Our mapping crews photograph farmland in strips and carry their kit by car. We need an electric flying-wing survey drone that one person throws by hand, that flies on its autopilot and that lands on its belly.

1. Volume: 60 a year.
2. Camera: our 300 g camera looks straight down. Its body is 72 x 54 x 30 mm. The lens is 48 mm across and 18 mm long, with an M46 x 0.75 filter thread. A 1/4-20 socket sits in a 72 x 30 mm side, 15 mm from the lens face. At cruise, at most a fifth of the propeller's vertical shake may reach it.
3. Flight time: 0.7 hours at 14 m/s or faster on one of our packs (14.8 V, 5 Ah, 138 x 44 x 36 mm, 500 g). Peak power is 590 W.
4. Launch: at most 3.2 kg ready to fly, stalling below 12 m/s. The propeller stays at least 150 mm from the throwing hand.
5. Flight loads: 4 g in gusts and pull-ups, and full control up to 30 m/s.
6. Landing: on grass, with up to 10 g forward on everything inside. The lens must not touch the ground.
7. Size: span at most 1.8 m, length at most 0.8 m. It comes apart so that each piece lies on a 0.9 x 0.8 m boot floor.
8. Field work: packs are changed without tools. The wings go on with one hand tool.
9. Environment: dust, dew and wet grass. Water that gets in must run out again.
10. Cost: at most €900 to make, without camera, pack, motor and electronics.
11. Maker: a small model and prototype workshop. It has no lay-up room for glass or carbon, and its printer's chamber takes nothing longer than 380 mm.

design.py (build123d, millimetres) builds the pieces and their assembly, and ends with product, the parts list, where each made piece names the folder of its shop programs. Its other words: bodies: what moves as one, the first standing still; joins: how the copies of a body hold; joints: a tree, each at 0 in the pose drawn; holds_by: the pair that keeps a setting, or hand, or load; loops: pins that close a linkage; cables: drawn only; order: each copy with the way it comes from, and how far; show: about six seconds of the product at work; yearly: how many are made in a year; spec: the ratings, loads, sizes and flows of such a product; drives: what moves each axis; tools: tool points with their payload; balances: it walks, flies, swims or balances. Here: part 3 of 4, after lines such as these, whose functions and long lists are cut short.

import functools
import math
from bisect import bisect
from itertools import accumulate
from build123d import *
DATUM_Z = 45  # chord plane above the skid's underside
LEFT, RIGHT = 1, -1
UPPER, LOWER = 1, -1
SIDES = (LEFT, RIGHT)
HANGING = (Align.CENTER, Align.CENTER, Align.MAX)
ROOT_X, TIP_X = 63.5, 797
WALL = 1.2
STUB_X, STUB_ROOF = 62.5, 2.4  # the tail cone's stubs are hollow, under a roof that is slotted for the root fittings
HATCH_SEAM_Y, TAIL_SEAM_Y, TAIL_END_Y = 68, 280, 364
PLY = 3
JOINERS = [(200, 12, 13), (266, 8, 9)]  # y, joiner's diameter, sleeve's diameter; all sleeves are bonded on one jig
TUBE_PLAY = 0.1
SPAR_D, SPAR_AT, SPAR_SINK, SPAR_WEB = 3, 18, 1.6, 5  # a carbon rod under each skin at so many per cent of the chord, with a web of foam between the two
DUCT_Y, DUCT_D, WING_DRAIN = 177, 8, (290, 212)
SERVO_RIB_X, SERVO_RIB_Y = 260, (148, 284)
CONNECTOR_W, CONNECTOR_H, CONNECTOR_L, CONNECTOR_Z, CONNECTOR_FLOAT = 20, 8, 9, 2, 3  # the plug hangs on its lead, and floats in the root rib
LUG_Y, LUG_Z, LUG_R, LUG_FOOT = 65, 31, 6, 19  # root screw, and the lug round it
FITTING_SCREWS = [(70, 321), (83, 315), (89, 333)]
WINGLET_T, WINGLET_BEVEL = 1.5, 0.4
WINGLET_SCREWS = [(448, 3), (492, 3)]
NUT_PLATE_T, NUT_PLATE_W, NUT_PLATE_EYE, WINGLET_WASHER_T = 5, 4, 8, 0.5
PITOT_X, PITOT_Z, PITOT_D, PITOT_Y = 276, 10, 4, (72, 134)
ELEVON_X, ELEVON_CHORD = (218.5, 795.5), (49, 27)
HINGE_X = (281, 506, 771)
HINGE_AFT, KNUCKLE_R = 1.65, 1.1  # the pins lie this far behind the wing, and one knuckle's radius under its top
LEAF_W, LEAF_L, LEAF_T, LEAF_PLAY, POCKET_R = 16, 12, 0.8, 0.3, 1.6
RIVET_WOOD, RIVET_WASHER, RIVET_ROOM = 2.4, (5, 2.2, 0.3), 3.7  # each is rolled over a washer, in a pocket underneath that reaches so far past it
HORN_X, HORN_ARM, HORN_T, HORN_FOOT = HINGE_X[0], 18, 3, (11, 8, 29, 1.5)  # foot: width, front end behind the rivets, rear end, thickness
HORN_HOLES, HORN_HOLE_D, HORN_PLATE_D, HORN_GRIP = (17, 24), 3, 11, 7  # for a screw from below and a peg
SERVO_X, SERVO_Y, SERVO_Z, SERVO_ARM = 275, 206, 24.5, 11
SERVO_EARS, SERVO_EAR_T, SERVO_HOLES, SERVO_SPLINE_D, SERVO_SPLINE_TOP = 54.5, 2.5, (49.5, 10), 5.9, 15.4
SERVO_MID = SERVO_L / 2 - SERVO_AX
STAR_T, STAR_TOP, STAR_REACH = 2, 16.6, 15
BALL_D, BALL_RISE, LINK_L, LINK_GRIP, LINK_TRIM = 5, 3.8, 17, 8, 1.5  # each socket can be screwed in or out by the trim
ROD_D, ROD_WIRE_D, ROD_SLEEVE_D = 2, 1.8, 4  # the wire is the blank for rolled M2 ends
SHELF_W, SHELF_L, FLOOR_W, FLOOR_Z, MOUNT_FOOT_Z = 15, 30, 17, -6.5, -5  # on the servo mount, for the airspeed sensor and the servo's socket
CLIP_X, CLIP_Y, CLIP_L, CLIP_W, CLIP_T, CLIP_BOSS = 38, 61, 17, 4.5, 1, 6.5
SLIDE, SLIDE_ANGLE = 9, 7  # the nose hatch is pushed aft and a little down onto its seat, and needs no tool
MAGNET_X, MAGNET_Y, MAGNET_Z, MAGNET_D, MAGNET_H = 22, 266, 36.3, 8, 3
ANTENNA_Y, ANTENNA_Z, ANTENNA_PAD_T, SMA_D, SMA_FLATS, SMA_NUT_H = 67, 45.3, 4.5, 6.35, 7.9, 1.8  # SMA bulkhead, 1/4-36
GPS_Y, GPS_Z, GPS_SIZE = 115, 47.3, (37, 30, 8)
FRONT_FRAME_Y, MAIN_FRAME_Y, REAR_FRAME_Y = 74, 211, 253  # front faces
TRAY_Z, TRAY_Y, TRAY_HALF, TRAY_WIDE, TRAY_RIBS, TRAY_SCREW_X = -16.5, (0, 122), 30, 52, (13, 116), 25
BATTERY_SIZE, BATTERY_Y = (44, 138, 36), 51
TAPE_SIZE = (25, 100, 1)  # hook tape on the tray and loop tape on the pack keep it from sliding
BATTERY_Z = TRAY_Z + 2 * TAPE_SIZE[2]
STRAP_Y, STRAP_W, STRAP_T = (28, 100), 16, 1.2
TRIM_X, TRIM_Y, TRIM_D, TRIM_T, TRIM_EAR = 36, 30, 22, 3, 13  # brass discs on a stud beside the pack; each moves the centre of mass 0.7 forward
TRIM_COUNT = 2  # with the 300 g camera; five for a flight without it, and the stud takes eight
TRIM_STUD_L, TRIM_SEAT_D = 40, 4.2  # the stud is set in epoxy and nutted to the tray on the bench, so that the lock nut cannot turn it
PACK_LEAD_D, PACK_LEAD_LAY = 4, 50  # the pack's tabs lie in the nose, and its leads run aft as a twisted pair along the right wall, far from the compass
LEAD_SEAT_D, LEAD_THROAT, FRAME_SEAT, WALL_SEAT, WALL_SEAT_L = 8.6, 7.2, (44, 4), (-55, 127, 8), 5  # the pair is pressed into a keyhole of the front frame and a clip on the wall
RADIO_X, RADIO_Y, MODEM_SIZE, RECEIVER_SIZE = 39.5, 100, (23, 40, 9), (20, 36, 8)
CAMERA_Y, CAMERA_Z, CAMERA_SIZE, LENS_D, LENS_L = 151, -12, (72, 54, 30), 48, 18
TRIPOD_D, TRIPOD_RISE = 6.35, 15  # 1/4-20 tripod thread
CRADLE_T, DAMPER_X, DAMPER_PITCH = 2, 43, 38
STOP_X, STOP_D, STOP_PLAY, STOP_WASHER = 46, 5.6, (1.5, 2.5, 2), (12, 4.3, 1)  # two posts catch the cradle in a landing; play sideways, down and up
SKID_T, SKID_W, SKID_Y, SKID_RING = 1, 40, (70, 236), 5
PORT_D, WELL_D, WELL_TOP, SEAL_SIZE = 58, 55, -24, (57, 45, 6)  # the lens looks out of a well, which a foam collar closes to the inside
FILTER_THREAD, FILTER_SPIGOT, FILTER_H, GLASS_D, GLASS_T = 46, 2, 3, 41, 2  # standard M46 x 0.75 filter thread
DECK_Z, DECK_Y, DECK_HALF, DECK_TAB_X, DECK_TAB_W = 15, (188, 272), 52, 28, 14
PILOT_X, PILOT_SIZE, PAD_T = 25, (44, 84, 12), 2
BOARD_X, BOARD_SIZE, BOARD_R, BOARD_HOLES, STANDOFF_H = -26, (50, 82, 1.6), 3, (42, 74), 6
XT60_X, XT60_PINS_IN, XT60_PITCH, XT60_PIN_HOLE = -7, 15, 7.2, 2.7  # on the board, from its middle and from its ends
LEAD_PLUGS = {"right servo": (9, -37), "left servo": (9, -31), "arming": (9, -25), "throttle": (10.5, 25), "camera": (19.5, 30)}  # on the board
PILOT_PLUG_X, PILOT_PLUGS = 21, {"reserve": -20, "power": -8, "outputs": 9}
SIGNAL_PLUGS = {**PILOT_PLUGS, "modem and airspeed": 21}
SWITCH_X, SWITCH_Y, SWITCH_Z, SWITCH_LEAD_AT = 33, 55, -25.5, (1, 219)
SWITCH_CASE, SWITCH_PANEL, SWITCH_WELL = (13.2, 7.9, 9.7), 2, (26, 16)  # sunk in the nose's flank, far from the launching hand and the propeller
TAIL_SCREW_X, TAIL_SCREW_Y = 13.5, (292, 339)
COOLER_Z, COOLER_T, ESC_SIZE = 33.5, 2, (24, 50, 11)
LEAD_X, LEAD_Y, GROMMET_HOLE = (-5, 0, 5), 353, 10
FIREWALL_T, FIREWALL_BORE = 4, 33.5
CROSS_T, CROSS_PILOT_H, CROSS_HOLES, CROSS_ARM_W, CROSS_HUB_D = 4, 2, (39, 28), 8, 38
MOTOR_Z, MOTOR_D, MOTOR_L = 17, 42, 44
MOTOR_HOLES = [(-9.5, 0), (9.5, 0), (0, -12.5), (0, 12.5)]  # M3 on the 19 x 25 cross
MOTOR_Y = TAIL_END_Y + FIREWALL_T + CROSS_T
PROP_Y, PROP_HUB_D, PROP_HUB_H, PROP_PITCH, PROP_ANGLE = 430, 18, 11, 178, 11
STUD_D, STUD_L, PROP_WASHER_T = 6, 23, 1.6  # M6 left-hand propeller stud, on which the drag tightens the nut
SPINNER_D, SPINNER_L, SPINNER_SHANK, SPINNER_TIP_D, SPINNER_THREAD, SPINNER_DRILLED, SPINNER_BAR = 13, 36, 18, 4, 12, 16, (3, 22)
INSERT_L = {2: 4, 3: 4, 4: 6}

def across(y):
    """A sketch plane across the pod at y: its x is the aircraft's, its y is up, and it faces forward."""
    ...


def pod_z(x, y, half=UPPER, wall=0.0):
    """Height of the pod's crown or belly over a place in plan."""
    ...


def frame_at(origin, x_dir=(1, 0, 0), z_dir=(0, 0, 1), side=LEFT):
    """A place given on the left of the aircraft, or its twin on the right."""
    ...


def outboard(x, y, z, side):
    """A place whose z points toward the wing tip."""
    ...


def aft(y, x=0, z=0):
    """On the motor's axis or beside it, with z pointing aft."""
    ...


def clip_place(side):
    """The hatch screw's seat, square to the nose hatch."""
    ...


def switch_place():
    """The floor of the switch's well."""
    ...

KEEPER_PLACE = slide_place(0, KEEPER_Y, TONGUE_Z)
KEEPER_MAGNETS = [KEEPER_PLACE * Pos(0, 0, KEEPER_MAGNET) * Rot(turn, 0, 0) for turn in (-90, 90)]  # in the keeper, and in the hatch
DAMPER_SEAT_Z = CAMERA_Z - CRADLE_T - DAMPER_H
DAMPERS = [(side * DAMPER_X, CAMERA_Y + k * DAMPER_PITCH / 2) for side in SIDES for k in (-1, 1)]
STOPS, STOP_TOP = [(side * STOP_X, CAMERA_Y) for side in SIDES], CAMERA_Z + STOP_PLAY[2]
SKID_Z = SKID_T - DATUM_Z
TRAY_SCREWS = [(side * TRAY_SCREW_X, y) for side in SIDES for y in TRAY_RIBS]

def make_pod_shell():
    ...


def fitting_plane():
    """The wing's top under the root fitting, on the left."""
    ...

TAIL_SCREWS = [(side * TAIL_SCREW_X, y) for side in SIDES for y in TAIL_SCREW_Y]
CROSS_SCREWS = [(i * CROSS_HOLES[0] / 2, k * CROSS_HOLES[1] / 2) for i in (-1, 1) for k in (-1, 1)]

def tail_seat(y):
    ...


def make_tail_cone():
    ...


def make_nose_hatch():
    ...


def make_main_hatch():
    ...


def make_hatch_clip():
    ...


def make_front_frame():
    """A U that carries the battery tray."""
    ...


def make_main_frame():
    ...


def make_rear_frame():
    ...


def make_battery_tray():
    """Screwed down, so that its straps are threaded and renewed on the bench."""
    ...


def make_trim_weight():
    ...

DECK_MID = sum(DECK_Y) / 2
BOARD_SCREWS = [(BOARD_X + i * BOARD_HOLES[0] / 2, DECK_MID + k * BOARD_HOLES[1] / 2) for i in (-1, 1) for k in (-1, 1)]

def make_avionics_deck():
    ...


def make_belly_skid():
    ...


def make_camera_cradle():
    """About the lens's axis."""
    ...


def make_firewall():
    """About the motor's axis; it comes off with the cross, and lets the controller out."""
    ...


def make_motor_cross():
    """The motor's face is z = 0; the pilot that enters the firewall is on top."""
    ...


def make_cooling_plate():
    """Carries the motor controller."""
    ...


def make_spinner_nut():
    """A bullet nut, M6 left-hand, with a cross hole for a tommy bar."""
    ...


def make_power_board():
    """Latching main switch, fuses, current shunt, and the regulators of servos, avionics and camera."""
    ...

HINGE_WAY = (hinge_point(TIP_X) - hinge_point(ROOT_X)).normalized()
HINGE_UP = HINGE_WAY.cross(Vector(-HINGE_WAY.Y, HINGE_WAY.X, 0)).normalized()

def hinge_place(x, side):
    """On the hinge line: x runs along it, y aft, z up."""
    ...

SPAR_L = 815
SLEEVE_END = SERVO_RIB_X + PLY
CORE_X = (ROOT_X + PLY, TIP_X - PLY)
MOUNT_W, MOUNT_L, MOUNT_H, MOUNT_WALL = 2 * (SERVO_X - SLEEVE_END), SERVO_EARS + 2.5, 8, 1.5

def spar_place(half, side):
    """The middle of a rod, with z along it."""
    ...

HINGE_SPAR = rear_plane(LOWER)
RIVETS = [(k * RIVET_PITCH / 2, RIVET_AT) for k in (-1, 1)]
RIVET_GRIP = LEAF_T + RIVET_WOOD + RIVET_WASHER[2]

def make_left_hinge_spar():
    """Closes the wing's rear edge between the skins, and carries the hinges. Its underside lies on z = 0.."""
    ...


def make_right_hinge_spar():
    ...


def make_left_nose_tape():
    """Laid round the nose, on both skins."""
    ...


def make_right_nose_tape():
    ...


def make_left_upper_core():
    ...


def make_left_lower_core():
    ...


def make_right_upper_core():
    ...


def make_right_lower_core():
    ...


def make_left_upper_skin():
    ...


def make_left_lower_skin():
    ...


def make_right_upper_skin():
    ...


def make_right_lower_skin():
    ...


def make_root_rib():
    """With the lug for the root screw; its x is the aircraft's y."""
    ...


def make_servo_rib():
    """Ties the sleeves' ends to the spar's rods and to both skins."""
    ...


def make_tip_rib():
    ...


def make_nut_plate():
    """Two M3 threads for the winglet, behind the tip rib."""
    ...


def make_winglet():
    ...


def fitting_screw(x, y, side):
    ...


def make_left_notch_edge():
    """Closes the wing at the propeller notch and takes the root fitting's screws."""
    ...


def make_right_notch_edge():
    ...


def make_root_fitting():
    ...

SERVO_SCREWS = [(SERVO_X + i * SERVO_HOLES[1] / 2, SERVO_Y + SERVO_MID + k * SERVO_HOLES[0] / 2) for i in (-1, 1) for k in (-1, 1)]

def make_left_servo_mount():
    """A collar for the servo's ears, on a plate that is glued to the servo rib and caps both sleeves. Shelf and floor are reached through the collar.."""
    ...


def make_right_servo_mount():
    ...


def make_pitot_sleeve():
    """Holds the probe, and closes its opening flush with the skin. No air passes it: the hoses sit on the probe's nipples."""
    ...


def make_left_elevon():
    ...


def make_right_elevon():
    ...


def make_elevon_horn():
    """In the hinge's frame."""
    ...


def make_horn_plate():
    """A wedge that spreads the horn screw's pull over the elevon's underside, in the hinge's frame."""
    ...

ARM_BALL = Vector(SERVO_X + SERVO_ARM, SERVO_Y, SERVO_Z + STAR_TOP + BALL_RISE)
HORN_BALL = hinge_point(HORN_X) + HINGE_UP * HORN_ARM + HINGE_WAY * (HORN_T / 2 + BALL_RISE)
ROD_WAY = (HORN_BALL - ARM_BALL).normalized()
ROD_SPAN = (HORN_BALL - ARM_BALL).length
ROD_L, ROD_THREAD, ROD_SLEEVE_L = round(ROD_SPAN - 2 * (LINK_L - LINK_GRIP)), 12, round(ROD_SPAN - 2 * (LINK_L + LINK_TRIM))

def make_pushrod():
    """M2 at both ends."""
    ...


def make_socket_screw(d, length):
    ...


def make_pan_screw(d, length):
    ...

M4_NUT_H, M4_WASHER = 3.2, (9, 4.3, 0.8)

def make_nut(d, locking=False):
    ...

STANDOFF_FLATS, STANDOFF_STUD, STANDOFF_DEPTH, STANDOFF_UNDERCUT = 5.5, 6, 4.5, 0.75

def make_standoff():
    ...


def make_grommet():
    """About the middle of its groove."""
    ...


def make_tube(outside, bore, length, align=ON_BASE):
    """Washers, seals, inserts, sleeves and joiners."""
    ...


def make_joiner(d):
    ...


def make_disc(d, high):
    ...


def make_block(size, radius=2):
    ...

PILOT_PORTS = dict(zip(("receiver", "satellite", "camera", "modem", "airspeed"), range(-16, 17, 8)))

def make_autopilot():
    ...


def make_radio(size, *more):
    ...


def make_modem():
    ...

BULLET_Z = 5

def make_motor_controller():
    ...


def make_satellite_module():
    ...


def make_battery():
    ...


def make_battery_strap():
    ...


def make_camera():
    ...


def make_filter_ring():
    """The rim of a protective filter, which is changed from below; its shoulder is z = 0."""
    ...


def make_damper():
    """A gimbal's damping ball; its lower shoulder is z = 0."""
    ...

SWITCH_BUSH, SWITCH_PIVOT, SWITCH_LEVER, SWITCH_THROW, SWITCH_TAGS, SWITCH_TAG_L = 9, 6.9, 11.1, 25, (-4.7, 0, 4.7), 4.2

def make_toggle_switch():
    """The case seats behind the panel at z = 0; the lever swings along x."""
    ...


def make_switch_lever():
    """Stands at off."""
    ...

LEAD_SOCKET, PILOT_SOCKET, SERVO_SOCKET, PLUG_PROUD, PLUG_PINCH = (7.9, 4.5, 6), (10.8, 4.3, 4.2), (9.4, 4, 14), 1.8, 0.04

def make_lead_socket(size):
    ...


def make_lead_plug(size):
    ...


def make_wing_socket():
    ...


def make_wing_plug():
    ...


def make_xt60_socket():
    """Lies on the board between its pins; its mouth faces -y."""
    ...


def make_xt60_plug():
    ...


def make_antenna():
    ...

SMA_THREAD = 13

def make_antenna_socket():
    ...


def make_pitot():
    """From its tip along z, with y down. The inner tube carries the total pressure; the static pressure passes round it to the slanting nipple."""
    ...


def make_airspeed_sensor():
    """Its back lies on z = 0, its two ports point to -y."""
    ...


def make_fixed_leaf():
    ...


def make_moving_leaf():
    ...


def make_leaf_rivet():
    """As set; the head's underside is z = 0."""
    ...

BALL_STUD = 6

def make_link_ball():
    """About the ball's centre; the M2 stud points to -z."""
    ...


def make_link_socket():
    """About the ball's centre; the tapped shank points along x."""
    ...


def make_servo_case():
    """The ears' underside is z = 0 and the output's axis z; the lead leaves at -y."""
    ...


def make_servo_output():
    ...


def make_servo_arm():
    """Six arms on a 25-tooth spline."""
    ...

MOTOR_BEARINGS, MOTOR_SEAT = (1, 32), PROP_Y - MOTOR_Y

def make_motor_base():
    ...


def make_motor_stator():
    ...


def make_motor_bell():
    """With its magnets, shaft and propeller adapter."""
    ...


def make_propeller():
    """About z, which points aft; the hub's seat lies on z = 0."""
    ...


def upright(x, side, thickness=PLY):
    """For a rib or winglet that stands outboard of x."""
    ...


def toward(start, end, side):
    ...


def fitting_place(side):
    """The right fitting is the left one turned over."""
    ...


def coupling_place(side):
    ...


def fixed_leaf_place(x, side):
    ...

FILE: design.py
def rivet_places(side):
    """On the leaves' tops: first the fixed leaves' rivets, then the moving ones'."""
    return [*[fixed_leaf_place(x, side) * Pos(u, -v, LEAF_T / 2) for x in HINGE_X for u, v in RIVETS], *[hinge_place(x, side) * Pos(u, v, KNUCKLE_R) for x in HINGE_X for u, v in RIVETS]]


def hinge_spar_place(side):
    return frame_at(HINGE_SPAR.origin, HINGE_SPAR.x_dir, HINGE_SPAR.z_dir, side)


def horn_screw_place(side):
    return hinge_place(HORN_X, side) * Pos(0, HORN_HOLES[0], KNUCKLE_R - HORN_GRIP) * Rot(180, 0, 0)


def ball_places(side):
    """The balls on servo arm and horn; z runs from stud to ball."""
    return [frame_at(ARM_BALL, side=side), frame_at(HORN_BALL, HINGE_UP, HINGE_WAY, side)]


def socket_places(side):
    flip = lambda v: Vector(side * v.X, v.Y, v.Z)
    return [Location(Plane(flip(ball), flip(way), flip(axis - way * axis.dot(way)))) for ball, way, axis in ((ARM_BALL, ROD_WAY, Vector(0, 0, 1)), (HORN_BALL, -ROD_WAY, HINGE_WAY))]


def servo_place(side):
    return Pos(side * SERVO_X, SERVO_Y, SERVO_Z)


BOARD_Z = DECK_Z + STANDOFF_H
BOARD_TOP = BOARD_Z + BOARD_SIZE[2]
XT60_PLACES = [Pos(BOARD_X + XT60_X, DECK_MID + k * (BOARD_SIZE[1] / 2 - XT60_PINS_IN), BOARD_TOP) * Rot(0, 0, 90 + 90 * k) for k in (-1, 1)]
LEAD_PLACES = [Pos(BOARD_X + x, DECK_MID + y, BOARD_TOP) for x, y in LEAD_PLUGS.values()]
PILOT_PLACES = [Pos(BOARD_X + PILOT_PLUG_X, DECK_MID + y, BOARD_TOP) * Rot(0, 0, 90) for y in SIGNAL_PLUGS.values()]
ESC_Y, ESC_Z = sum(TAIL_SCREW_Y) / 2, COOLER_Z - COOLER_T - ESC_SIZE[2]
SENSOR_AT = Vector(SERVO_X + (MOUNT_W + SHELF_W) / 2, SERVO_Y + SERVO_MID, SERVO_Z - MOUNT_H)
COUPLING_AT = Vector(SERVO_X, SERVO_Y + SERVO_MID - SERVO_SOCKET[2] / 2, FLOOR_Z + SERVO_SOCKET[1] / 2)
SWITCH_PLACE, GROMMET_Z = switch_place() * Pos(0, 0, -SWITCH_PANEL), pod_z(0, LEAD_Y) - WALL / 2
TRIM_PLACE, TRIM_SEAT = Pos(TRIM_X, TRIM_Y, TRAY_Z), M4_WASHER[2] + M4_NUT_H
HERE = Pos(0, 0, DATUM_Z)
EACH = lambda places: [HERE * place for side in SIDES for place in places(side)]


if __name__ == "__main__":
    spar, rivet, rivet_washer, m4_washer, trim_weight = make_disc(SPAR_D, SPAR_L), make_leaf_rivet(), make_tube(*RIVET_WASHER), make_tube(*M4_WASHER), make_trim_weight()
    wing_sleeves = [make_tube(sleeve, d + TUBE_PLAY, SLEEVE_END - ROOT_X) for _, d, sleeve in JOINERS]
    pod_sleeves = [make_tube(sleeve, d + TUBE_PLAY, 2 * STUB_X, Align.CENTER) for _, d, sleeve in JOINERS]
    inserts = {d: make_tube(d + 1, d, INSERT_L[d], HANGING) for d in INSERT_L}
    root_rib, servo_rib, tip_rib, winglet, fitting, horn, pushrod, clip = make_root_rib(), make_servo_rib(), make_tip_rib(), make_winglet(), make_root_fitting(), make_elevon_horn(), make_pushrod(), make_hatch_clip()
    servo_case, servo_output, servo_arm, fixed_leaf, moving_leaf, ball, socket = make_servo_case(), make_servo_output(), make_servo_arm(), make_fixed_leaf(), make_moving_leaf(), make_link_ball(), make_link_socket()
    magnet, damper, strap, tape = make_disc(MAGNET_D, MAGNET_H), make_damper(), make_battery_strap(), make_block(TAPE_SIZE)
    propeller_place = HERE * aft(PROP_Y) * Rot(0, 0, -PROP_ANGLE)
    assembly = Compound(children=[
        HERE * make_pod_shell(),  # Pod shell-1
        HERE * make_tail_cone(),  # Tail cone-1
        HERE * make_nose_hatch(),  # Nose hatch-1
        HERE * make_main_hatch(),  # Main hatch-1
        *[place * clip for place in EACH(lambda s: [clip_place(s)])],  # Hatch clip
        *[place * make_pan_screw(2, 5) for place in EACH(lambda s: [clip_place(s) * Pos(0, 0, CLIP_T)])],  # Hatch screw
        *[place * inserts[2] for place in EACH(lambda s: [clip_place(s)])],  # Hatch insert

        *[place * magnet for place in EACH(lambda s: [Pos(s * MAGNET_X, MAGNET_Y, z) for z in (MAGNET_Z - MAGNET_H, MAGNET_Z)]) + [HERE * place for place in KEEPER_MAGNETS]],  # Magnet
        HERE * Location(across(FRONT_FRAME_Y + PLY)) * make_front_frame(),  # Front frame-1
        HERE * Location(across(MAIN_FRAME_Y + PLY)) * make_main_frame(),  # Main frame-1
        HERE * Location(across(REAR_FRAME_Y + PLY)) * make_rear_frame(),  # Rear frame-1
        HERE * Pos(0, 0, TRAY_Z - PLY) * make_battery_tray(),  # Battery tray-1
        *[HERE * Pos(x, y, TRAY_Z) * make_pan_screw(2.2, 9.5) for x, y in TRAY_SCREWS],  # Tray screw
        HERE * TRIM_PLACE * Pos(0, 0, -PLY - M4_WASHER[2]) * Rot(180, 0, 0) * make_pan_screw(4, TRIM_STUD_L),  # Trim stud-1
        *[HERE * TRIM_PLACE * Pos(0, 0, z) * m4_washer for z in (-PLY - M4_WASHER[2], 0)],  # Stud washer
        HERE * TRIM_PLACE * Pos(0, 0, M4_WASHER[2]) * make_nut(4),  # Stud nut-1
        *[HERE * TRIM_PLACE * Pos(0, 0, TRIM_SEAT + k * TRIM_T) * trim_weight for k in range(TRIM_COUNT)],  # Trim weight
        HERE * TRIM_PLACE * Pos(0, 0, TRIM_SEAT + TRIM_COUNT * TRIM_T) * make_nut(4, True),  # Trim nut-1
        HERE * Pos(0, BATTERY_Y, TRAY_Z) * tape,  # Hook tape-1
        HERE * Pos(0, BATTERY_Y, TRAY_Z + TAPE_SIZE[2]) * tape,  # Loop tape-1
        HERE * Pos(0, BATTERY_Y, BATTERY_Z) * make_battery(),  # Battery-1
        *[HERE * Pos(0, y, TRAY_Z) * strap for y in STRAP_Y],  # Battery strap
        HERE * Pos(0, 0, SKID_Z - SKID_T) * make_belly_skid(),  # Belly skid-1
        HERE * Pos(0, CAMERA_Y, CAMERA_Z - LENS_L) * make_filter_ring(),  # Filter ring-1
        HERE * Pos(0, CAMERA_Y, CAMERA_Z - LENS_L - GLASS_T) * make_disc(GLASS_D, GLASS_T),  # Lens window-1
        HERE * Pos(0, CAMERA_Y, WELL_TOP) * make_tube(*SEAL_SIZE),  # Lens seal-1
        *[HERE * Pos(x, y, DAMPER_SEAT_Z) * damper for x, y in DAMPERS],  # Damper
        HERE * Pos(0, CAMERA_Y, CAMERA_Z) * make_camera_cradle(),  # Camera cradle-1
        *[HERE * Pos(x, y, STOP_TOP) * make_tube(*STOP_WASHER) for x, y in STOPS],  # Cradle washer
        *[HERE * Pos(x, y, STOP_TOP + STOP_WASHER[2]) * make_pan_screw(2.9, 9.5) for x, y in STOPS],  # Cradle screw
        HERE * Pos(0, CAMERA_Y, CAMERA_Z) * make_camera(),  # Camera-1
        HERE * aft(CAMERA_Y + CAMERA_SIZE[1] / 2 + CRADLE_T, 0, CAMERA_Z + TRIPOD_RISE - MOTOR_Z) * make_pan_screw(TRIPOD_D, 7),  # Tripod screw-1
        HERE * Pos(0, 0, DECK_Z - PLY) * make_avionics_deck(),  # Avionics deck-1
        HERE * Pos(PILOT_X, DECK_MID, DECK_Z) * make_block((PILOT_SIZE[0] - 4, PILOT_SIZE[1] - 4, PAD_T)),  # Autopilot pad-1
        HERE * Pos(PILOT_X, DECK_MID, DECK_Z + PAD_T) * make_autopilot(),  # Autopilot-1
        HERE * Pos(BOARD_X, DECK_MID, BOARD_Z) * make_power_board(),  # Power board-1
        *[HERE * Pos(x, y, DECK_Z) * make_standoff() for x, y in BOARD_SCREWS],  # Board standoff
        *[HERE * Pos(x, y, BOARD_TOP) * make_pan_screw(3, 5) for x, y in BOARD_SCREWS],  # Board screw
        *[HERE * Pos(x, y, DECK_Z - PLY) * Rot(180, 0, 0) * make_nut(3) for x, y in BOARD_SCREWS],  # Board nut
        *[HERE * place * make_xt60_socket() for place in XT60_PLACES],  # Power socket
        *[HERE * place * make_xt60_plug() for place in XT60_PLACES],  # Power plug
        *[HERE * place * make_lead_socket(LEAD_SOCKET) for place in LEAD_PLACES],  # Lead socket
        *[HERE * place * make_lead_plug(LEAD_SOCKET) for place in LEAD_PLACES],  # Lead plug
        *[HERE * place * make_lead_socket(PILOT_SOCKET) for place in PILOT_PLACES],  # Signal socket
        *[HERE * place * make_lead_plug(PILOT_SOCKET) for place in PILOT_PLACES],  # Signal plug
        HERE * Pos(RADIO_X, RADIO_Y, TRAY_Z) * make_modem(),  # Modem-1
        HERE * Pos(-RADIO_X, RADIO_Y, TRAY_Z) * make_radio(RECEIVER_SIZE),  # Receiver-1
        HERE * SWITCH_PLACE * make_toggle_switch(),  # Arming switch-1
        HERE * SWITCH_PLACE * make_switch_lever(),  # Switch lever-1
        HERE * switch_place() * make_nut(6),  # Switch nut-1
        HERE * Pos(0, GPS_Y, GPS_Z) * make_satellite_module(),  # Satellite module-1
        HERE * Pos(0, ANTENNA_Y, ANTENNA_Z - ANTENNA_PAD_T) * make_antenna_socket(),  # Antenna socket-1
        HERE * Pos(0, ANTENNA_Y, ANTENNA_Z) * make_nut(SMA_D),  # Antenna nut-1
        HERE * Pos(0, ANTENNA_Y, ANTENNA_Z + SMA_NUT_H) * make_antenna(),  # Antenna-1
        HERE * outboard(0, JOINERS[0][0], 0, LEFT) * pod_sleeves[0],  # Main pod sleeve-1
        HERE * outboard(0, JOINERS[1][0], 0, LEFT) * pod_sleeves[1],  # Rear pod sleeve-1
        HERE * outboard(0, JOINERS[0][0], 0, LEFT) * make_joiner(JOINERS[0][1]),  # Main joiner-1
        HERE * outboard(0, JOINERS[1][0], 0, LEFT) * make_joiner(JOINERS[1][1]),  # Rear joiner-1
        *[place * make_wing_socket() for place in EACH(lambda s: [outboard(STUB_X, DUCT_Y, CONNECTOR_Z, s)])],  # Wing socket
        *[place * inserts[4] for place in EACH(lambda s: [outboard(ROOT_X, LUG_Y, LUG_Z, s)])],  # Root insert
        *[place * m4_washer for place in EACH(lambda s: [outboard(ROOT_X + PLY, LUG_Y, LUG_Z, s)])],  # Root washer
        *[place * make_socket_screw(4, 10) for place in EACH(lambda s: [outboard(ROOT_X + PLY + M4_WASHER[2], LUG_Y, LUG_Z, s)])],  # Root screw
        HERE * Pos(0, ESC_Y, COOLER_Z - COOLER_T) * make_cooling_plate(),  # Cooling plate-1
        *[HERE * Pos(x, y, tail_seat(y)) * make_pan_screw(2, 10) for x, y in TAIL_SCREWS],  # Tail screw
        HERE * Pos(0, ESC_Y, ESC_Z) * make_motor_controller(),  # Motor controller-1
        HERE * Pos(0, LEAD_Y, GROMMET_Z) * make_grommet(),  # Grommet-1
        HERE * Location(across(TAIL_END_Y + FIREWALL_T)) * Pos(0, MOTOR_Z) * make_firewall(),  # Firewall-1
        *[HERE * aft(TAIL_END_Y, x, z) * inserts[3] for x, z in CROSS_SCREWS],  # Tail insert
        HERE * aft(MOTOR_Y) * Rot(180, 0, 0) * make_motor_cross(),  # Motor cross-1
        *[HERE * aft(MOTOR_Y, x, z) * make_socket_screw(3, 12) for x, z in CROSS_SCREWS],  # Cross screw
        *[HERE * aft(MOTOR_Y - CROSS_T, x, z) * Rot(180, 0, 0) * make_socket_screw(3, 8) for x, z in MOTOR_HOLES],  # Motor screw
        HERE * aft(MOTOR_Y) * make_motor_base(),  # Motor base-1
        HERE * aft(MOTOR_Y) * make_motor_stator(),  # Motor stator-1
        *[HERE * aft(MOTOR_Y + z) * make_tube(11, 5, 5) for z in MOTOR_BEARINGS],  # Motor bearing
        HERE * aft(MOTOR_Y) * make_motor_bell(),  # Motor bell-1
        propeller_place * make_propeller(),  # Propeller-1
        propeller_place * Pos(0, 0, PROP_HUB_H) * make_tube(12, 6.4, PROP_WASHER_T),  # Propeller washer-1
        propeller_place * Pos(0, 0, PROP_HUB_H + PROP_WASHER_T) * make_spinner_nut(),  # Spinner nut-1
        HERE * make_left_upper_skin(),  # Left upper skin-1
        HERE * make_left_lower_skin(),  # Left lower skin-1
        HERE * make_right_upper_skin(),  # Right upper skin-1
        HERE * make_right_lower_skin(),  # Right lower skin-1
        HERE * make_left_upper_core(),  # Left upper core-1
        HERE * make_left_lower_core(),  # Left lower core-1
        HERE * make_right_upper_core(),  # Right upper core-1
        HERE * make_right_lower_core(),  # Right lower core-1
        HERE * make_left_notch_edge(),  # Left notch edge-1
        HERE * make_right_notch_edge(),  # Right notch edge-1
        HERE * make_left_servo_mount(),  # Left servo mount-1
        HERE * make_right_servo_mount(),  # Right servo mount-1
        *[place * root_rib for place in EACH(lambda s: [upright(ROOT_X, s)])],  # Root rib
        *[place * servo_rib for place in EACH(lambda s: [upright(SERVO_RIB_X, s)])],  # Servo rib
        *[place * tip_rib for place in EACH(lambda s: [upright(TIP_X - PLY, s)])],  # Tip rib
        *[place * Pos(0, 0, -SPAR_L / 2) * spar for place in EACH(lambda s: [spar_place(half, s) for half in (UPPER, LOWER)])],  # Spar
        HERE * hinge_spar_place(LEFT) * make_left_hinge_spar(),  # Left hinge spar-1
        HERE * hinge_spar_place(RIGHT) * make_right_hinge_spar(),  # Right hinge spar-1
        HERE * make_left_nose_tape(),  # Left nose tape-1
        HERE * make_right_nose_tape(),  # Right nose tape-1
        *[place * wing_sleeves[0] for place in EACH(lambda s: [outboard(ROOT_X, JOINERS[0][0], 0, s)])],  # Main wing sleeve
        *[place * wing_sleeves[1] for place in EACH(lambda s: [outboard(ROOT_X, JOINERS[1][0], 0, s)])],  # Rear wing sleeve
        *[place * make_wing_plug() for place in EACH(lambda s: [outboard(STUB_X, DUCT_Y, CONNECTOR_Z, s)])],  # Wing plug
        *[place * winglet for place in EACH(lambda s: [upright(TIP_X, s, WINGLET_T)])],  # Winglet
        *[place * make_tube(7, 3.2, WINGLET_WASHER_T) for place in EACH(lambda s: [outboard(TIP_X + WINGLET_T, y, z, s) for y, z in WINGLET_SCREWS])],  # Winglet washer
        *[place * make_pan_screw(3, 10) for place in EACH(lambda s: [outboard(TIP_X + WINGLET_T + WINGLET_WASHER_T, y, z, s) for y, z in WINGLET_SCREWS])],  # Winglet screw
        *[place * make_nut_plate() for place in EACH(lambda s: [upright(CORE_X[1] - NUT_PLATE_T, s, NUT_PLATE_T)])],  # Nut plate
        *[place * fitting for place in EACH(lambda s: [fitting_place(s)])],  # Root fitting
        *[place * make_pan_screw(2.2, 6.5) for place in EACH(lambda s: [fitting_screw(x, y, s) for x, y in FITTING_SCREWS])],  # Fitting screw
        HERE * make_pitot_sleeve(),  # Pitot sleeve-1
        HERE * aft(PITOT_Y[0], PITOT_X, PITOT_Z - MOTOR_Z) * make_pitot(),  # Pitot tube-1
        HERE * frame_at(SENSOR_AT, (-1, 0, 0), (0, 0, -1)) * make_airspeed_sensor(),  # Airspeed sensor-1
        # The servos stand in the top of the wings, with their pushrods in the open.
        *[place * servo_case for place in EACH(lambda s: [servo_place(s)])],  # Servo case
        *[place * servo_output for place in EACH(lambda s: [servo_place(s)])],  # Servo output
        *[place * servo_arm for place in EACH(lambda s: [servo_place(s)])],  # Servo arm
        *[place * make_pan_screw(3, 6) for place in EACH(lambda s: [servo_place(s) * Pos(0, 0, STAR_TOP)])],  # Arm screw
        *[place * make_pan_screw(2.9, 9.5) for place in EACH(lambda s: [Pos(s * x, y, SERVO_Z + SERVO_EAR_T) for x, y in SERVO_SCREWS])],  # Servo screw
        *[place * make_lead_socket(SERVO_SOCKET) for place in EACH(lambda s: [coupling_place(s)])],  # Servo socket
        *[place * make_lead_plug(SERVO_SOCKET) for place in EACH(lambda s: [coupling_place(s)])],  # Servo plug
        *[place * ball for place in EACH(ball_places)],  # Link ball
        *[place * Pos(0, 0, -BALL_RISE - grip) * Rot(180, 0, 0) * make_nut(2, True) for place, grip in zip(EACH(ball_places), 2 * [STAR_T, HORN_T])],  # Ball nut
        *[place * socket for place in EACH(socket_places)],  # Link socket
        *[place * Pos(0, 0, (ROD_SPAN - ROD_L) / 2) * pushrod for place in EACH(lambda s: [toward(ARM_BALL, HORN_BALL, s)])],  # Pushrod
        *[place * Pos(0, 0, ROD_SPAN / 2) * make_tube(ROD_SLEEVE_D, ROD_D + TUBE_PLAY, ROD_SLEEVE_L, Align.CENTER) for place in EACH(lambda s: [toward(ARM_BALL, HORN_BALL, s)])],  # Pushrod sleeve
        *[place * fixed_leaf for place in EACH(lambda s: [fixed_leaf_place(x, s) for x in HINGE_X])],  # Fixed leaf
        *[place * moving_leaf for place in EACH(lambda s: [hinge_place(x, s) for x in HINGE_X])],  # Moving leaf
        *[place * rivet for place in EACH(rivet_places)],  # Leaf rivet
        *[place * Pos(0, 0, -RIVET_GRIP) * rivet_washer for place in EACH(rivet_places)],  # Rivet washer
        HERE * hinge_place(ELEVON_X[0], LEFT) * make_left_elevon(),  # Left elevon-1
        HERE * hinge_place(ELEVON_X[0], RIGHT) * make_right_elevon(),  # Right elevon-1
        *[place * horn for place in EACH(lambda s: [hinge_place(HORN_X, s)])],  # Elevon horn
        *[place * make_horn_plate() for place in EACH(lambda s: [hinge_place(HORN_X, s)])],  # Horn plate
        *[place * make_pan_screw(2.2, 13) for place in EACH(lambda s: [horn_screw_place(s)])],  # Horn screw
    ])


ORANGE, BLACK = "#b8480c paint", "black plastic"
HAND = {LEFT: "Left", RIGHT: "Right"}


def made(name, material, finish, **more):
    return {name: {"folder": name.lower().replace(" ", "_"), "material": material, "finish": finish, **more}}


def bought(name, material, finish, grams=None, threads=None):
    return {"bought": name, "material": material, "finish": finish, **({"grams": grams} if grams else {}), **({"threads": threads} if threads else {})}


def carbon(name, outside, bore, length):
    """Stock tube, sold cut to length."""
    return bought(f"{name} {outside:g} x {bore:g}, {length:.0f} long", "carbon fibre", BLACK, round(math.pi / 4 * (outside**2 - bore**2) * length * 1.5e-3, 1))


def thread(male, d, pitch, start, end, **more):
    return {"male": male, "d": d, "pitch": pitch, "from": list(start), "to": list(end), **more}


def copies(name, count, first=1):
    return [f"{name}-{k}" for k in range(first, first + count)]


def own(name, side, count=1):
    """The copies of a piece that belong to one wing."""
    return copies(name, count, 1 + count * (side == RIGHT))


def world(point, side=LEFT):
    x, y, z = point
    return [side * x, y, z + DATUM_Z]


def way(vector, side=LEFT):
    x, y, z = vector
    return [side * x, y, z]


UP, DOWN, FORE, AFT, PORT, STARBOARD = (0, 0, 1), (0, 0, -1), (0, -1, 0), (0, 1, 0), (1, 0, 0), (-1, 0, 0)
SERVO = "standard-size digital servo 40 x 20, 6 V 2 A, 1 N m, metal gears, ball bearing"
MOTOR = "brushless outrunner motor 3515, 800 KV, 14.8 V 590 W, propeller adapter with M6 left-hand thread"
HINGE = "pinned nylon hinge 16 x 24"
BALL_LINK = "ball link M2, 5 mm ball"
FILTER = "protective filter M46 x 0.75, toughened coated glass 2 thick in an aluminium ring"
SWITCH = "miniature toggle switch, on-on, SPDT, 3 A, M6 x 0.75 bush with loose nut"

PIECES = {
    **made("Pod shell", "PA12", ORANGE), **made("Tail cone", "PA12", ORANGE), **made("Nose hatch", "PA12", ORANGE), **made("Main hatch", "PA12", ORANGE),
    **made("Hatch clip", "stainless steel 304", "stainless steel"), **made("Belly skid", "PC", BLACK), **made("Camera cradle", "PA12", "white plastic"),
    **{k: v for name in ("Front frame", "Main frame", "Rear frame", "Battery tray", "Avionics deck", "Servo rib", "Tip rib") for k, v in made(name, "plywood", "plywood").items()},
    **made("Firewall", "plywood", ORANGE), **made("Root rib", "plywood", ORANGE), **made("Winglet", "plywood", ORANGE),
    **made("Motor cross", "aluminium 6061-T6", "black anodised"), **made("Power board", "FR4", "green"), **made("Trim weight", "brass C260", "brass"),
    **made("Cooling plate", "aluminium 5052-H32", "aluminium", threads=[thread(False, 2, 0.4, (x, y - ESC_Y, 0), (x, y - ESC_Y, COOLER_T)) for x, y in TAIL_SCREWS]),
    **made("Nut plate", "aluminium 5052-H32", "aluminium", threads=[thread(False, 3, 0.5, (y, z, 0), (y, z, NUT_PLATE_T)) for y, z in WINGLET_SCREWS]),
    **made("Spinner nut", "aluminium 6061-T6", "black anodised", threads=[thread(False, STUD_D, 1, (0, 0, 0), (0, 0, SPINNER_THREAD), left=True)]),
    **{k: v for hand in HAND.values() for part, material, finish in (
        ("upper skin", "PC", ORANGE), ("lower skin", "PC", ORANGE), ("upper core", "foam", "#d9773a plastic"), ("lower core", "foam", "#d9773a plastic"),
        ("notch edge", "PA12", ORANGE), ("servo mount", "PA12", ORANGE), ("hinge spar", "cedar", ORANGE), ("elevon", "cedar", ORANGE)) for k, v in made(f"{hand} {part}", material, finish).items()},
    **made("Root fitting", "phenolic laminate", BLACK), **made("Pitot sleeve", "PA12", ORANGE), **made("Elevon horn", "PA12", "white plastic"), **made("Horn plate", "PA12", "white plastic"),
    **made("Pushrod", "stainless steel 304", "stainless steel", threads=[thread(True, ROD_D, 0.4, (0, 0, z), (0, 0, z + ROD_THREAD)) for z in (0, ROD_L - ROD_THREAD)]),
    # Machine screws that have no lock nut carry a nylon locking patch, which the standards' names don't say
    **{name: {"bought": size, "finish": "stainless steel"} for name, size in {
        "Hatch screw": "ISO7045 M2x5", "Tail screw": "ISO7045 M2x10", "Cradle screw": "TAPPING 2.9x9.5", "Board screw": "ISO7045 M3x5", "Winglet screw": "ISO7045 M3x10",
        "Fitting screw": "TAPPING 2.2x6.5", "Servo screw": "TAPPING 2.9x9.5", "Horn screw": "TAPPING 2.2x13", "Tray screw": "TAPPING 2.2x9.5", "Board nut": "ISO4032 M3", "Ball nut": "ISO10511 M2",
        "Root washer": "ISO7089 M4", "Winglet washer": "ISO7089 M3", "Rivet washer": "ISO7089 M2",
        "Trim stud": f"ISO7045 M4x{TRIM_STUD_L}", "Stud washer": "ISO7089 M4", "Stud nut": "ISO4032 M4", "Trim nut": "ISO10511 M4"}.items()},
    **{name: {"bought": size, "finish": "blackened steel"} for name, size in {
        "Root screw": "ISO4762 M4x10", "Cross screw": "ISO4762 M3x12", "Motor screw": "ISO4762 M3x8", "Arm screw": "ISO7045 M3x6", "Propeller washer": "ISO7089 M6"}.items()},
    "Hatch insert": {"bought": "INSERT M2x4"}, "Tail insert": {"bought": "INSERT M3x4"}, "Root insert": {"bought": "INSERT M4x6"},
    "Magnet": {"bought": f"MAGNET {MAGNET_D}x{MAGNET_H}"}, "Cradle washer": bought("large washer ISO7093 M4, 12 x 1", "stainless steel", "stainless steel"),
    "Leaf rivet": {**bought("semi-tubular rivet 2 x 5, oval head, steel, grips 3.8", "zinc steel", ORANGE, 0.134), "set": True},
    **{f"{hand} nose tape": bought("glass cloth tape 15 x 0.1, 835 long, laid in epoxy", "fabric", ORANGE, 2) for hand in HAND.values()},
    "Arming switch": bought(SWITCH, "thermoset and brass", "nickel plated", 2.9, [thread(True, 6, 0.75, (0, 0, 0.5), (0, 0, SWITCH_BUSH))]), "Switch lever": bought(SWITCH, "brass", "chrome", 0.9),
    "Switch nut": bought("thin panel nut M6x0.75, hexagon 8, 2 thick, brass", "brass", "nickel", 0.52, [thread(False, 6, 0.75, (0, 0, 0), (0, 0, 2))]),
    "Antenna nut": bought("thin panel nut 1/4-36, hexagon 7.9, 1.8 thick, brass", "brass", "black nickel", 0.39, [thread(False, SMA_D, 0.706, (0, 0, 0), (0, 0, SMA_NUT_H))]),
    "Grommet": {**bought("rubber grommet for a 10 mm hole, 10 x 7, 1.5 mm panel", "rubber", "black rubber", 0.7), "flexible": True},
    "Servo socket": bought("servo extension socket, 3 poles, 3 A", "PA6", BLACK), "Servo plug": bought("servo plug, 3 poles, 3 A", "PA6", BLACK),
    "Lead socket": bought("JST PH board socket, 3 poles, 2 A", "PA6", "white plastic"), "Lead plug": bought("JST PH plug, 3 poles, 2 A", "PA6", "white plastic"),
    "Signal socket": bought("JST GH board socket, 6 poles, 1 A", "PA6", "white plastic"), "Signal plug": bought("JST GH plug, 6 poles, 1 A", "PA6", "white plastic"),
    "Board standoff": bought("male-female hexagon standoff M3 x 6 + 6, 5.5 across flats, brass", "brass", "brass", 1.41,
                             [thread(True, 3, 0.5, (0, 0, -STANDOFF_UNDERCUT), (0, 0, -STANDOFF_STUD)), thread(False, 3, 0.5, (0, 0, STANDOFF_H), (0, 0, STANDOFF_H - STANDOFF_DEPTH))]),
    "Hook tape": bought("self-adhesive hook tape 25 x 100", "fabric", "black fabric", 1), "Loop tape": bought("self-adhesive loop tape 25 x 100", "fabric", "black fabric", 1),
    "Battery": bought("lithium polymer pack 4S 14.8 V 5 Ah 25 C with protection board and thermistor, 138 x 44 x 36, twisted 12 AWG leads", "lithium polymer", "#27478f plastic", 500),
    "Battery strap": bought("hook-and-loop strap 16 x 200", "fabric", "black fabric", 3),
    "Filter ring": bought(FILTER, "aluminium", "black paint", 6, [thread(True, FILTER_THREAD, 0.75, (0, 0, 0), (0, 0, FILTER_SPIGOT))]), "Lens window": bought(FILTER, "glass", "clear", 7),
    "Lens seal": bought("self-adhesive ring of soft open-cell foam 57 x 45 x 6", "foam", "black rubber"),
    "Camera": bought("mapping camera, APS-C 24 MP, 25 mm lens with M46 filter thread, 5 V 3.5 W, 1/4-20 socket", "magnesium alloy and glass", "dark grey paint", 300,
                     [thread(False, TRIPOD_D, 1.27, (0, CAMERA_SIZE[1] / 2, TRIPOD_RISE), (0, CAMERA_SIZE[1] / 2 - 6.5, TRIPOD_RISE)),
                      thread(False, FILTER_THREAD, 0.75, (0, 0, -LENS_L), (0, 0, FILTER_SPIGOT + 0.5 - LENS_L))]),
    "Tripod screw": bought("camera screw 1/4-20 x 7", "stainless steel", "stainless steel", None, [thread(True, TRIPOD_D, 1.27, (0, 0, 0), (0, 0, -7))]),
    "Damper": {**bought("gimbal damping ball 14 x 10, hollow, silicone 30 Shore A, 1 N/mm, for 6 mm holes in 2 mm plates", "silicone", "blue rubber"), "flexible": True},
    "Autopilot": bought("autopilot 5 V 2.5 W with gyros, accelerometers and barometer, two supply inputs and current-limited ports, 84 x 44 x 12", "ABS case", "dark grey plastic", 36),
    "Autopilot pad": bought("self-adhesive damping foam pad 80 x 40 x 2", "foam", "black rubber"),
    "Modem": bought("telemetry modem 915 MHz, 5 V 1 W", "ABS case", "grey plastic", 12),
    "Receiver": bought("radio control receiver 2.4 GHz, 5 V 0.3 W, built-in aerial", "ABS case", BLACK, 7),
    "Satellite module": bought("GNSS receiver with compass, 5 V 0.3 W, 37 x 30 x 8", "ABS case", BLACK, 14),
    "Airspeed sensor": bought("differential pressure sensor 1 psi, I2C, 5 V", "PBT case", "white plastic", 3),
    "Pitot tube": bought("pitot-static tube 4 x 62 with two soldered nipples, 2 mm", "stainless steel", "stainless steel", 4),
    "Antenna": bought("whip antenna 915 MHz, 184 long, SMA", "TPU over brass", BLACK, 14, [thread(False, SMA_D, 0.706, (0, 0, 0), (0, 0, 8))]),
    "Antenna socket": bought("SMA bulkhead socket, right angle, 13 mm thread", "brass", "brass", 3, [thread(True, SMA_D, 0.706, (0, 0, 1), (0, 0, SMA_THREAD))]),
    "Wing socket": bought("keyed wing connector socket, 8 poles, 5 A", "PA6", "green plastic", 2), "Wing plug": bought("keyed wing connector plug, 8 poles, 5 A", "PA6", "green plastic", 2),
    "Power socket": bought("XT60PW board connector, 60 A, male in and female out", "PA6", "yellow plastic", 3.5), "Power plug": bought("XT60 cable plug, 60 A", "PA6", "yellow plastic", 3.5),
    "Motor controller": bought("brushless speed controller 50 A, 2 to 4 cells, with brake and bullet sockets", "FR4 in shrink sleeve", "#a02020 plastic", 38),
    "Motor base": bought(MOTOR, "aluminium 7075", "black anodised", 16, [thread(False, 3, 0.5, (x, y, 0), (x, y, 5)) for x, y in MOTOR_HOLES]),
    "Motor stator": bought(MOTOR, "copper on silicon steel", "copper", 68), "Motor bearing": bought(MOTOR, "bearing steel", "steel", 2),
    "Motor bell": bought(MOTOR, "aluminium and steel", "black anodised", 62, [thread(True, STUD_D, 1, (0, 0, MOTOR_SEAT + 6), (0, 0, MOTOR_SEAT + STUD_L), left=True)]),
    "Propeller": bought("two-blade propeller 11 x 7 inch, bore 6", "PA6-GF30", BLACK, 20),
    "Servo case": bought(SERVO, "pa6, glass-filled", BLACK, 53.8),
    "Servo output": bought(SERVO, "brass", "brass", 1.2, [thread(False, 3, 0.5, (0, 0, SERVO_SPLINE_TOP), (0, 0, SERVO_SPLINE_TOP - 6.5))]),
    "Servo arm": bought("six-armed servo horn, 25 teeth", "pom", BLACK),
    "Link ball": bought(BALL_LINK, "stainless steel", "stainless steel", None, [thread(True, 2, 0.4, (0, 0, -BALL_RISE), (0, 0, -BALL_RISE - BALL_STUD))]),
    "Link socket": bought(BALL_LINK, "PA6", "dark grey plastic", None, [thread(False, ROD_D, 0.4, (LINK_L, 0, 0), (LINK_L - LINK_GRIP - LINK_TRIM, 0, 0))]),
    "Fixed leaf": bought(HINGE, "PA6", ORANGE), "Moving leaf": bought(HINGE, "PA6", ORANGE),
    "Pushrod sleeve": {**carbon("carbon tube", ROD_SLEEVE_D, ROD_D + TUBE_PLAY, ROD_SLEEVE_L), "finish": "dark grey plastic"},
    "Spar": bought(f"pultruded carbon rod {SPAR_D}, {SPAR_L} long", "carbon fibre", BLACK, round(math.pi / 4 * SPAR_D**2 * SPAR_L * 1.5e-3, 1)),
    **{k: v for which, (_, d, sleeve) in zip(("Main", "Rear"), JOINERS) for k, v in {
        f"{which} joiner": carbon("carbon tube", d, d - 2, 2 * SLEEVE_END - 1),
        f"{which} pod sleeve": carbon("carbon sleeve", sleeve, d + TUBE_PLAY, 2 * STUB_X),
        f"{which} wing sleeve": carbon("carbon sleeve", sleeve, d + TUBE_PLAY, SLEEVE_END - ROOT_X)}.items()},
}


def joined(how, first, others):
    return [[first, other, how] for other in others]


def put(names, source=None, travel=60, **more):
    return {"put": [names] if isinstance(names, str) else names, **({"from": list(source), "travel": travel} if source else {}), **more}


def group(name, *steps):
    return {"group": name, "steps": list(steps)}


def wing_joins(side):
    hand, one = HAND[side], lambda name: own(name, side)[0]
    upper, lower, top, bottom, edge, hinge_spar, mount, elevon = (
        f"{hand} {name}-1" for name in ("upper core", "lower core", "upper skin", "lower skin", "notch edge", "hinge spar", "servo mount", "elevon"))
    ribs, sleeves, rods = [one("Root rib"), one("Servo rib"), one("Tip rib")], [one("Main wing sleeve"), one("Rear wing sleeve")], own("Spar", side, 2)
    fixed, moving = own("Fixed leaf", side, 3), own("Moving leaf", side, 3)
    return [*[join for core, skin, rod in zip((upper, lower), (top, bottom), rods) for join in (
                *joined("glue", core, [skin, rod, edge, hinge_spar, *ribs, *sleeves]), *joined("glue", skin, [f"{hand} nose tape-1", rod, edge, hinge_spar, *ribs]))],
            [upper, lower, "glue"], [edge, one("Root rib"), "glue"], *joined("glue", hinge_spar, [edge, one("Tip rib"), *fixed]),
            *joined("glue", one("Root rib"), sleeves), *joined("glue", one("Servo rib"), [mount, *sleeves]), *joined("glue", mount, [upper, top]),
            [one("Tip rib"), one("Nut plate"), "glue"], *joined("glue", elevon, [one("Elevon horn"), one("Horn plate"), *moving]),
            *[[rivet, washer, "stake"] for rivet, washer in zip(own("Leaf rivet", side, 12), own("Rivet washer", side, 12))], [one("Pushrod"), one("Pushrod sleeve"), "glue"],
            [mount, one("Servo socket"), "glue"],  # by adhesive tape
            [one("Servo plug"), one("Servo socket"), "press"], [one("Wing plug"), one("Wing socket"), "press"]]  # their sprung contacts hold them

def wing_order(side):
    hand, out = HAND[side], way(PORT, side)
    inward, pitot = way(STARBOARD, side), side == LEFT
    balls, sockets, nuts, rods = (own(name, side, 2) for name in ("Link ball", "Link socket", "Ball nut", "Spar"))
    rivets, washers, spar_up = own("Leaf rivet", side, 12), own("Rivet washer", side, 12), HINGE_SPAR.z_dir
    return [
        # The hinges are riveted to their spar on the bench, and to the elevon with a hand squeezer once the wing is closed.
        group(f"{hand} hinges", put(f"{hand} hinge spar-1"), *[put([fixed, moving], way(spar_up, side), 20) for fixed, moving in zip(own("Fixed leaf", side, 3), own("Moving leaf", side, 3))],
              put(washers[:6], way(-spar_up, side), 15), put(rivets[:6], way(spar_up, side), 15)),
        group(f"{hand} tip", put(own("Tip rib", side)), put(own("Nut plate", side), inward, 10)),
        group(f"{hand} upper half", put(f"{hand} upper core-1"), put(rods[0], UP, 20)), group(f"{hand} lower half", put(f"{hand} lower core-1"), put(rods[1], DOWN, 20)),
        group(f"{hand} mount", put(f"{hand} servo mount-1"), *[put("Airspeed sensor-1", DOWN, 30)] * pitot),
        # The servo's lead is plugged outside the wing, and the pair is laid on the mount's floor; the hoses are likewise drawn out and pushed on the probe.
        group(f"{hand} coupling", put(own("Servo socket", side)), put(own("Servo plug", side), AFT, 20)),
        *[group("probe", put("Pitot sleeve-1"), put("Pitot tube-1", AFT, 90))] * pitot,
        group(f"{hand} linkage", put(own("Pushrod", side)), put(own("Pushrod sleeve", side), way(ROD_WAY, side), 200),
              put([balls[0], sockets[0]], way(-ROD_WAY, side), 20), put([balls[1], sockets[1]], way(ROD_WAY, side), 20),
              put(own("Elevon horn", side), way(-HINGE_WAY, side), 10), put(nuts[1], way(-HINGE_WAY, side), 10), put(own("Servo arm", side), DOWN, 15), put(nuts[0], DOWN, 10)),
        group(f"{hand} wing",
              put(f"{hand} lower skin-1"), put(f"@{hand} lower half", UP), put(own("Servo rib", side), UP), put(f"{hand} notch edge-1", UP), put(f"@{hand} hinges", way(spar_up, side), 30),
              put(own("Main wing sleeve", side) + own("Rear wing sleeve", side), inward, 220), put(f"@{hand} mount", UP),
              put(f"@{hand} upper half", UP), put(own("Root rib", side), inward, 30), put(f"@{hand} tip", out, 30),
              put(f"{hand} upper skin-1", UP), put(f"{hand} nose tape-1", FORE, 20), *[put("@probe", UP)] * pitot,
              put(f"{hand} elevon-1", way(HINGE_UP.cross(HINGE_WAY), side), 40), put(washers[6:], way(-HINGE_UP, side), 15), put(rivets[6:], way(HINGE_UP, side), 15),
              put(f"@{hand} coupling", UP), put(own("Servo case", side) + own("Servo output", side), UP), put(own("Servo screw", side, 4), UP, 20),
              put(f"@{hand} linkage", UP, 30), put(own("Arm screw", side), UP, 20), put(own("Horn plate", side), way(-HINGE_UP, side), 15), put(own("Horn screw", side), way(-HINGE_UP, side), 20),
              put(own("Root fitting", side), UP, 20), put(own("Fitting screw", side, 3), way(fitting_plane().z_dir, side), 20),
              put(own("Winglet", side), out, 20), put(own("Winglet washer", side, 2), out, 10), put(own("Winglet screw", side, 2), out, 20))]


def clip_way(side):
    return list(Plane(clip_place(side)).z_dir)


SLIDE_OFF = -Plane(KEEPER_PLACE).y_dir
ORDER = [
    put("Pod shell-1"), put("Magnet-5", SLIDE_OFF, 20),
    *[put(own(name, side), way(PORT, side), 20) for side in SIDES for name in ("Root insert", "Wing socket")],
    put("Lens seal-1", UP, 90), put("Belly skid-1", DOWN, 20),
    put(["Arming switch-1", "Switch lever-1"], path=[[-9.2, 0, 0], [0, 1.3, 0], [-20, 0, 0], [0, 0, 80]]), put("Switch nut-1", path=[[7.2, 0, 0], [0, -1.3, 0], [30, 0, 0]]),
    put(["Front frame-1", "Main frame-1", "Rear frame-1"], UP, 100), put(["Main pod sleeve-1", "Rear pod sleeve-1"], PORT, 140),
    group("pack", put("Battery-1"), put("Loop tape-1", DOWN, 10)),
    group("tray", put("Battery tray-1"), put("Stud washer-1", DOWN, 10), put("Trim stud-1", DOWN, 50), put("Stud washer-2", UP, 50), put("Stud nut-1", UP, 50),
          put(["Hook tape-1", "Modem-1", "Receiver-1"], UP, 20), put("@pack", UP), put(copies("Battery strap", 2), in_place="threaded")),
    put("@tray", UP, 80), put(copies("Tray screw", 4), UP, 80), put(copies("Damper", 4), UP, 90),
    group("deck", put("Avionics deck-1"), put(copies("Board standoff", 4), UP, 10), put(copies("Board nut", 4), DOWN, 10)),
    group("camera", put("Camera cradle-1"), put("Camera-1", UP), put("Tripod screw-1", AFT, 20)), put("@camera", UP, 100),
    put(copies("Cradle washer", 2), UP, 80), put(copies("Cradle screw", 2), UP, 80), put(["Filter ring-1", "Lens window-1"], DOWN, 30), put("@deck", UP),
    # The controller goes into the open tail cone on the bench, and can be changed later through the firewall's opening.
    group("controller", put("Cooling plate-1"), put("Motor controller-1", DOWN, 20)),
    group("tail", put("Tail cone-1"), put(["Magnet-1", "Magnet-3"], UP, 15), put(copies("Tail insert", 4), AFT, 15), put("Grommet-1", UP, 15),
          put("@controller", path=[[0, 0, -3], [0, -90, 0]]), put(copies("Tail screw", 4), UP, 20)), put("@tail", AFT, 50),
    # The controller's plug is drawn out through the hatch and pushed into the board there; board and autopilot come out the way that they go in.
    group("board", put("Power board-1"), put([*copies("Power socket", 2), *copies("Lead socket", len(LEAD_PLUGS)), *copies("Signal socket", len(SIGNAL_PLUGS))], UP, 20), put("Power plug-2", AFT, 15)),
    put("@board", path=[[0, 0, 0.5], [0, -22, 0], [0, 0, 60]]), put(copies("Board screw", 4), UP, 30),
    put("Autopilot pad-1", path=[[0, 0, 4], [0, -14, 0], [0, 0, 60]]), put("Autopilot-1", path=[[0, 0, 2], [0, -14, 0], [0, 0, 60]]),
    put([*copies("Lead plug", len(LEAD_PLUGS)), *copies("Signal plug", len(SIGNAL_PLUGS))], UP, 20),
    group("motor", put(["Motor base-1", "Motor stator-1", "Motor bell-1", *copies("Motor bearing", 2)]), put("Motor cross-1", FORE, 20), put(copies("Motor screw", 4), FORE, 20)),
    put("Firewall-1", AFT, 20), put("@motor", AFT, 20), put(copies("Cross screw", 4), AFT, 70),
    put(["Main joiner-1", "Rear joiner-1"], PORT, 400),
    # Each wing's plug is drawn out on its lead and pushed in by hand before the wing goes home over it.
    *[step for side in SIDES for step in (*wing_order(side), put(own("Wing plug", side), way(PORT, side), 20), put(f"@{HAND[side]} wing", way(PORT, side), 230),
                                          put(own("Root washer", side), way(PORT, side), 15), put(own("Root screw", side), way(PORT, side), 20))],
    put("Propeller-1", AFT, 30), put("Propeller washer-1", AFT, 20), put("Spinner nut-1", AFT, 20), put("Power plug-1", FORE, 15),
    *[put(weight, UP) for weight in copies("Trim weight", TRIM_COUNT)], put("Trim nut-1", UP),
    group("main hatch", put("Main hatch-1"), put(["Magnet-2", "Magnet-4"], DOWN, 40), put("Satellite module-1", UP, 20)), put("@main hatch", UP),
    group("nose hatch", put("Nose hatch-1"), put("Magnet-6", -SLIDE_OFF, 20), put("Antenna socket-1", DOWN, 60), put("Antenna nut-1", UP, 20), put("Antenna-1", UP, 20),
          *[put(own(name, side), clip_way(side), 20) for side in SIDES for name in ("Hatch insert", "Hatch clip", "Hatch screw")]),
    put("@nose hatch", path=[list(SLIDE_OFF * SLIDE), [0, 0, 80]])]


def cable(d, finish, *stops, side=LEFT):
    return {"d": d, "finish": finish, "through": [["airframe", world(point, side), way(heading, side)] for point, heading in stops]}


def servo_lead(*stops, side=LEFT):
    """Pulse, plus and minus, side by side."""
    beside, hand, cores = Vector(1, 0, 0), 1, {"#e07818 plastic": [], "red plastic": [], "#5a3018 plastic": []}
    for point, heading in stops:
        level = Vector(heading).cross(Vector(UP))
        if level.length:
            hand = math.copysign(1, level.dot(beside) or hand)
            beside = level.normalized() * hand
        for k, core in enumerate(cores.values(), -1):
            core.append((tuple(Vector(point) + beside * k * CORE_D), heading))
    return [cable(CORE_D, colour, *core, side=side) for colour, core in cores.items()]


def lead_top(name):
    x, y = LEAD_PLUGS[name]
    return BOARD_X + x, DECK_MID + y, BOARD_TOP + LEAD_SOCKET[2] + PLUG_PROUD


def signal_top(name, along=0):
    return BOARD_X + PILOT_PLUG_X, DECK_MID + SIGNAL_PLUGS[name] + along, BOARD_TOP + PILOT_SOCKET[2] + PLUG_PROUD


def pack_lead(x, hand, colour):
    """One wire of the twisted pair from the pack's front corner, through keyhole and clip, to its pole at x on the plug; hand is 1 or -1."""
    wide, long, _ = BATTERY_SIZE
    (seat_x, seat_z), end = FRAME_SEAT, Vector(BOARD_X + XT60_X, DECK_MID - XT60_END - PACK_LEAD_FAN, PLUG_Z)
    stops = [((2 - wide / 2, BATTERY_Y - long / 2 + 4, seat_z), (-2, 3, 0)), ((-37, 26, seat_z), (-1, 5, 0)), ((-seat_x, FRONT_FRAME_Y + PLY / 2, seat_z), (-1, 8, 0)), (WALL_SEAT, AFT), (end, (1, 3, 0))]
    axis = Edge.make_spline([Vector(point) for point, _ in stops], [Vector(heading) for _, heading in stops])
    quarters = 2 * round(2 * axis.length / PACK_LEAD_LAY)

    def point(k):
        along, turn = axis % (k / quarters), (k - quarters) * math.pi / 2
        level = along.cross(Vector(UP)).normalized()
        return axis @ (k / quarters) + (level * math.cos(turn) + level.cross(along) * math.sin(turn)) * hand * PACK_LEAD_D / 2

    lay = [(point(k), (point(k + 0.05) - point(max(k - 0.05, 0))).normalized()) for k in range(quarters)]
    return cable(PACK_LEAD_D, colour, *lay, ((x, DECK_MID - XT60_END, PLUG_Z), AFT))


def to_pilot(port):
    """The last stretch of a lead that ends in the autopilot's front face."""
    x, y, z = PILOT_X + PILOT_PORTS[port], DECK_MID - PILOT_SIZE[1] / 2, DECK_Z + PAD_T + PILOT_SIZE[2] / 2
    return ((x, y - 7, z), AFT), ((x, y + 2, z), AFT)


def motor_lead(x):
    """From its bullet socket up through the grommet, and in a loop down to the motor's base."""
    foot, bundle = MOTOR_Y + 2.5, (0.34 * x, LEAD_Y + (1 if x else -1.95))
    return cable(3, "black rubber", ((x, ESC_Y + ESC_SIZE[1] / 2 - 6, ESC_Z + BULLET_Z), AFT), ((x, ESC_Y + ESC_SIZE[1] / 2, ESC_Z + BULLET_Z), AFT), ((*bundle, GROMMET_Z - 1), UP), ((*bundle, GROMMET_Z + 4), UP),
                 ((0.8 * x, LEAD_Y, 59), UP), ((1.8 * x, LEAD_Y + 11, 70), (x / 14, 1, 0)), ((2.8 * x, foot, 59), DOWN), ((2 * x, foot, MOTOR_Z + (12 if x else 18)), DOWN))


def switch_wire(k):
    """From one of the switch's three tags aft under the tray, past the camera's well and up through the deck. The middle tag is common, and goes to minus.
    The lever closes the tag opposite to it: it points forward at off, so the aft tag is the off contact and the front tag the on contact."""
    (x, y), aside = SWITCH_LEAD_AT, 1.4 * (k - 1)
    tag = (SWITCH_PLACE * Pos(SWITCH_TAGS[k], 0, -SWITCH_CASE[2] - SWITCH_TAG_L)).position
    top = Vector(lead_top("arming")) + Vector(2 * (k - 1), 0, 0)
    return cable(CORE_D, ("red rubber", "black rubber", "white rubber")[k], (tag, STARBOARD), ((9.5 + 1.5 * aside, 66, -28), AFT), ((9.5 + aside, FRONT_FRAME_Y + PLY, -29), AFT), ((9.5 + aside, 94, -29), AFT),
                 ((32, 108, -29 + aside), (1, 1, 0)), ((34, 122, -29 + aside), AFT), ((34, 184, -28 + aside), AFT), ((18, MAIN_FRAME_Y, -18 + aside), (-1, 2, 0.6)),
                 ((x + 0.4, y - aside, 6), UP), ((x + 0.4, y - aside, 26), UP), ((-10, 216 - aside, 38), (-3, -2, 0)), (top, DOWN))
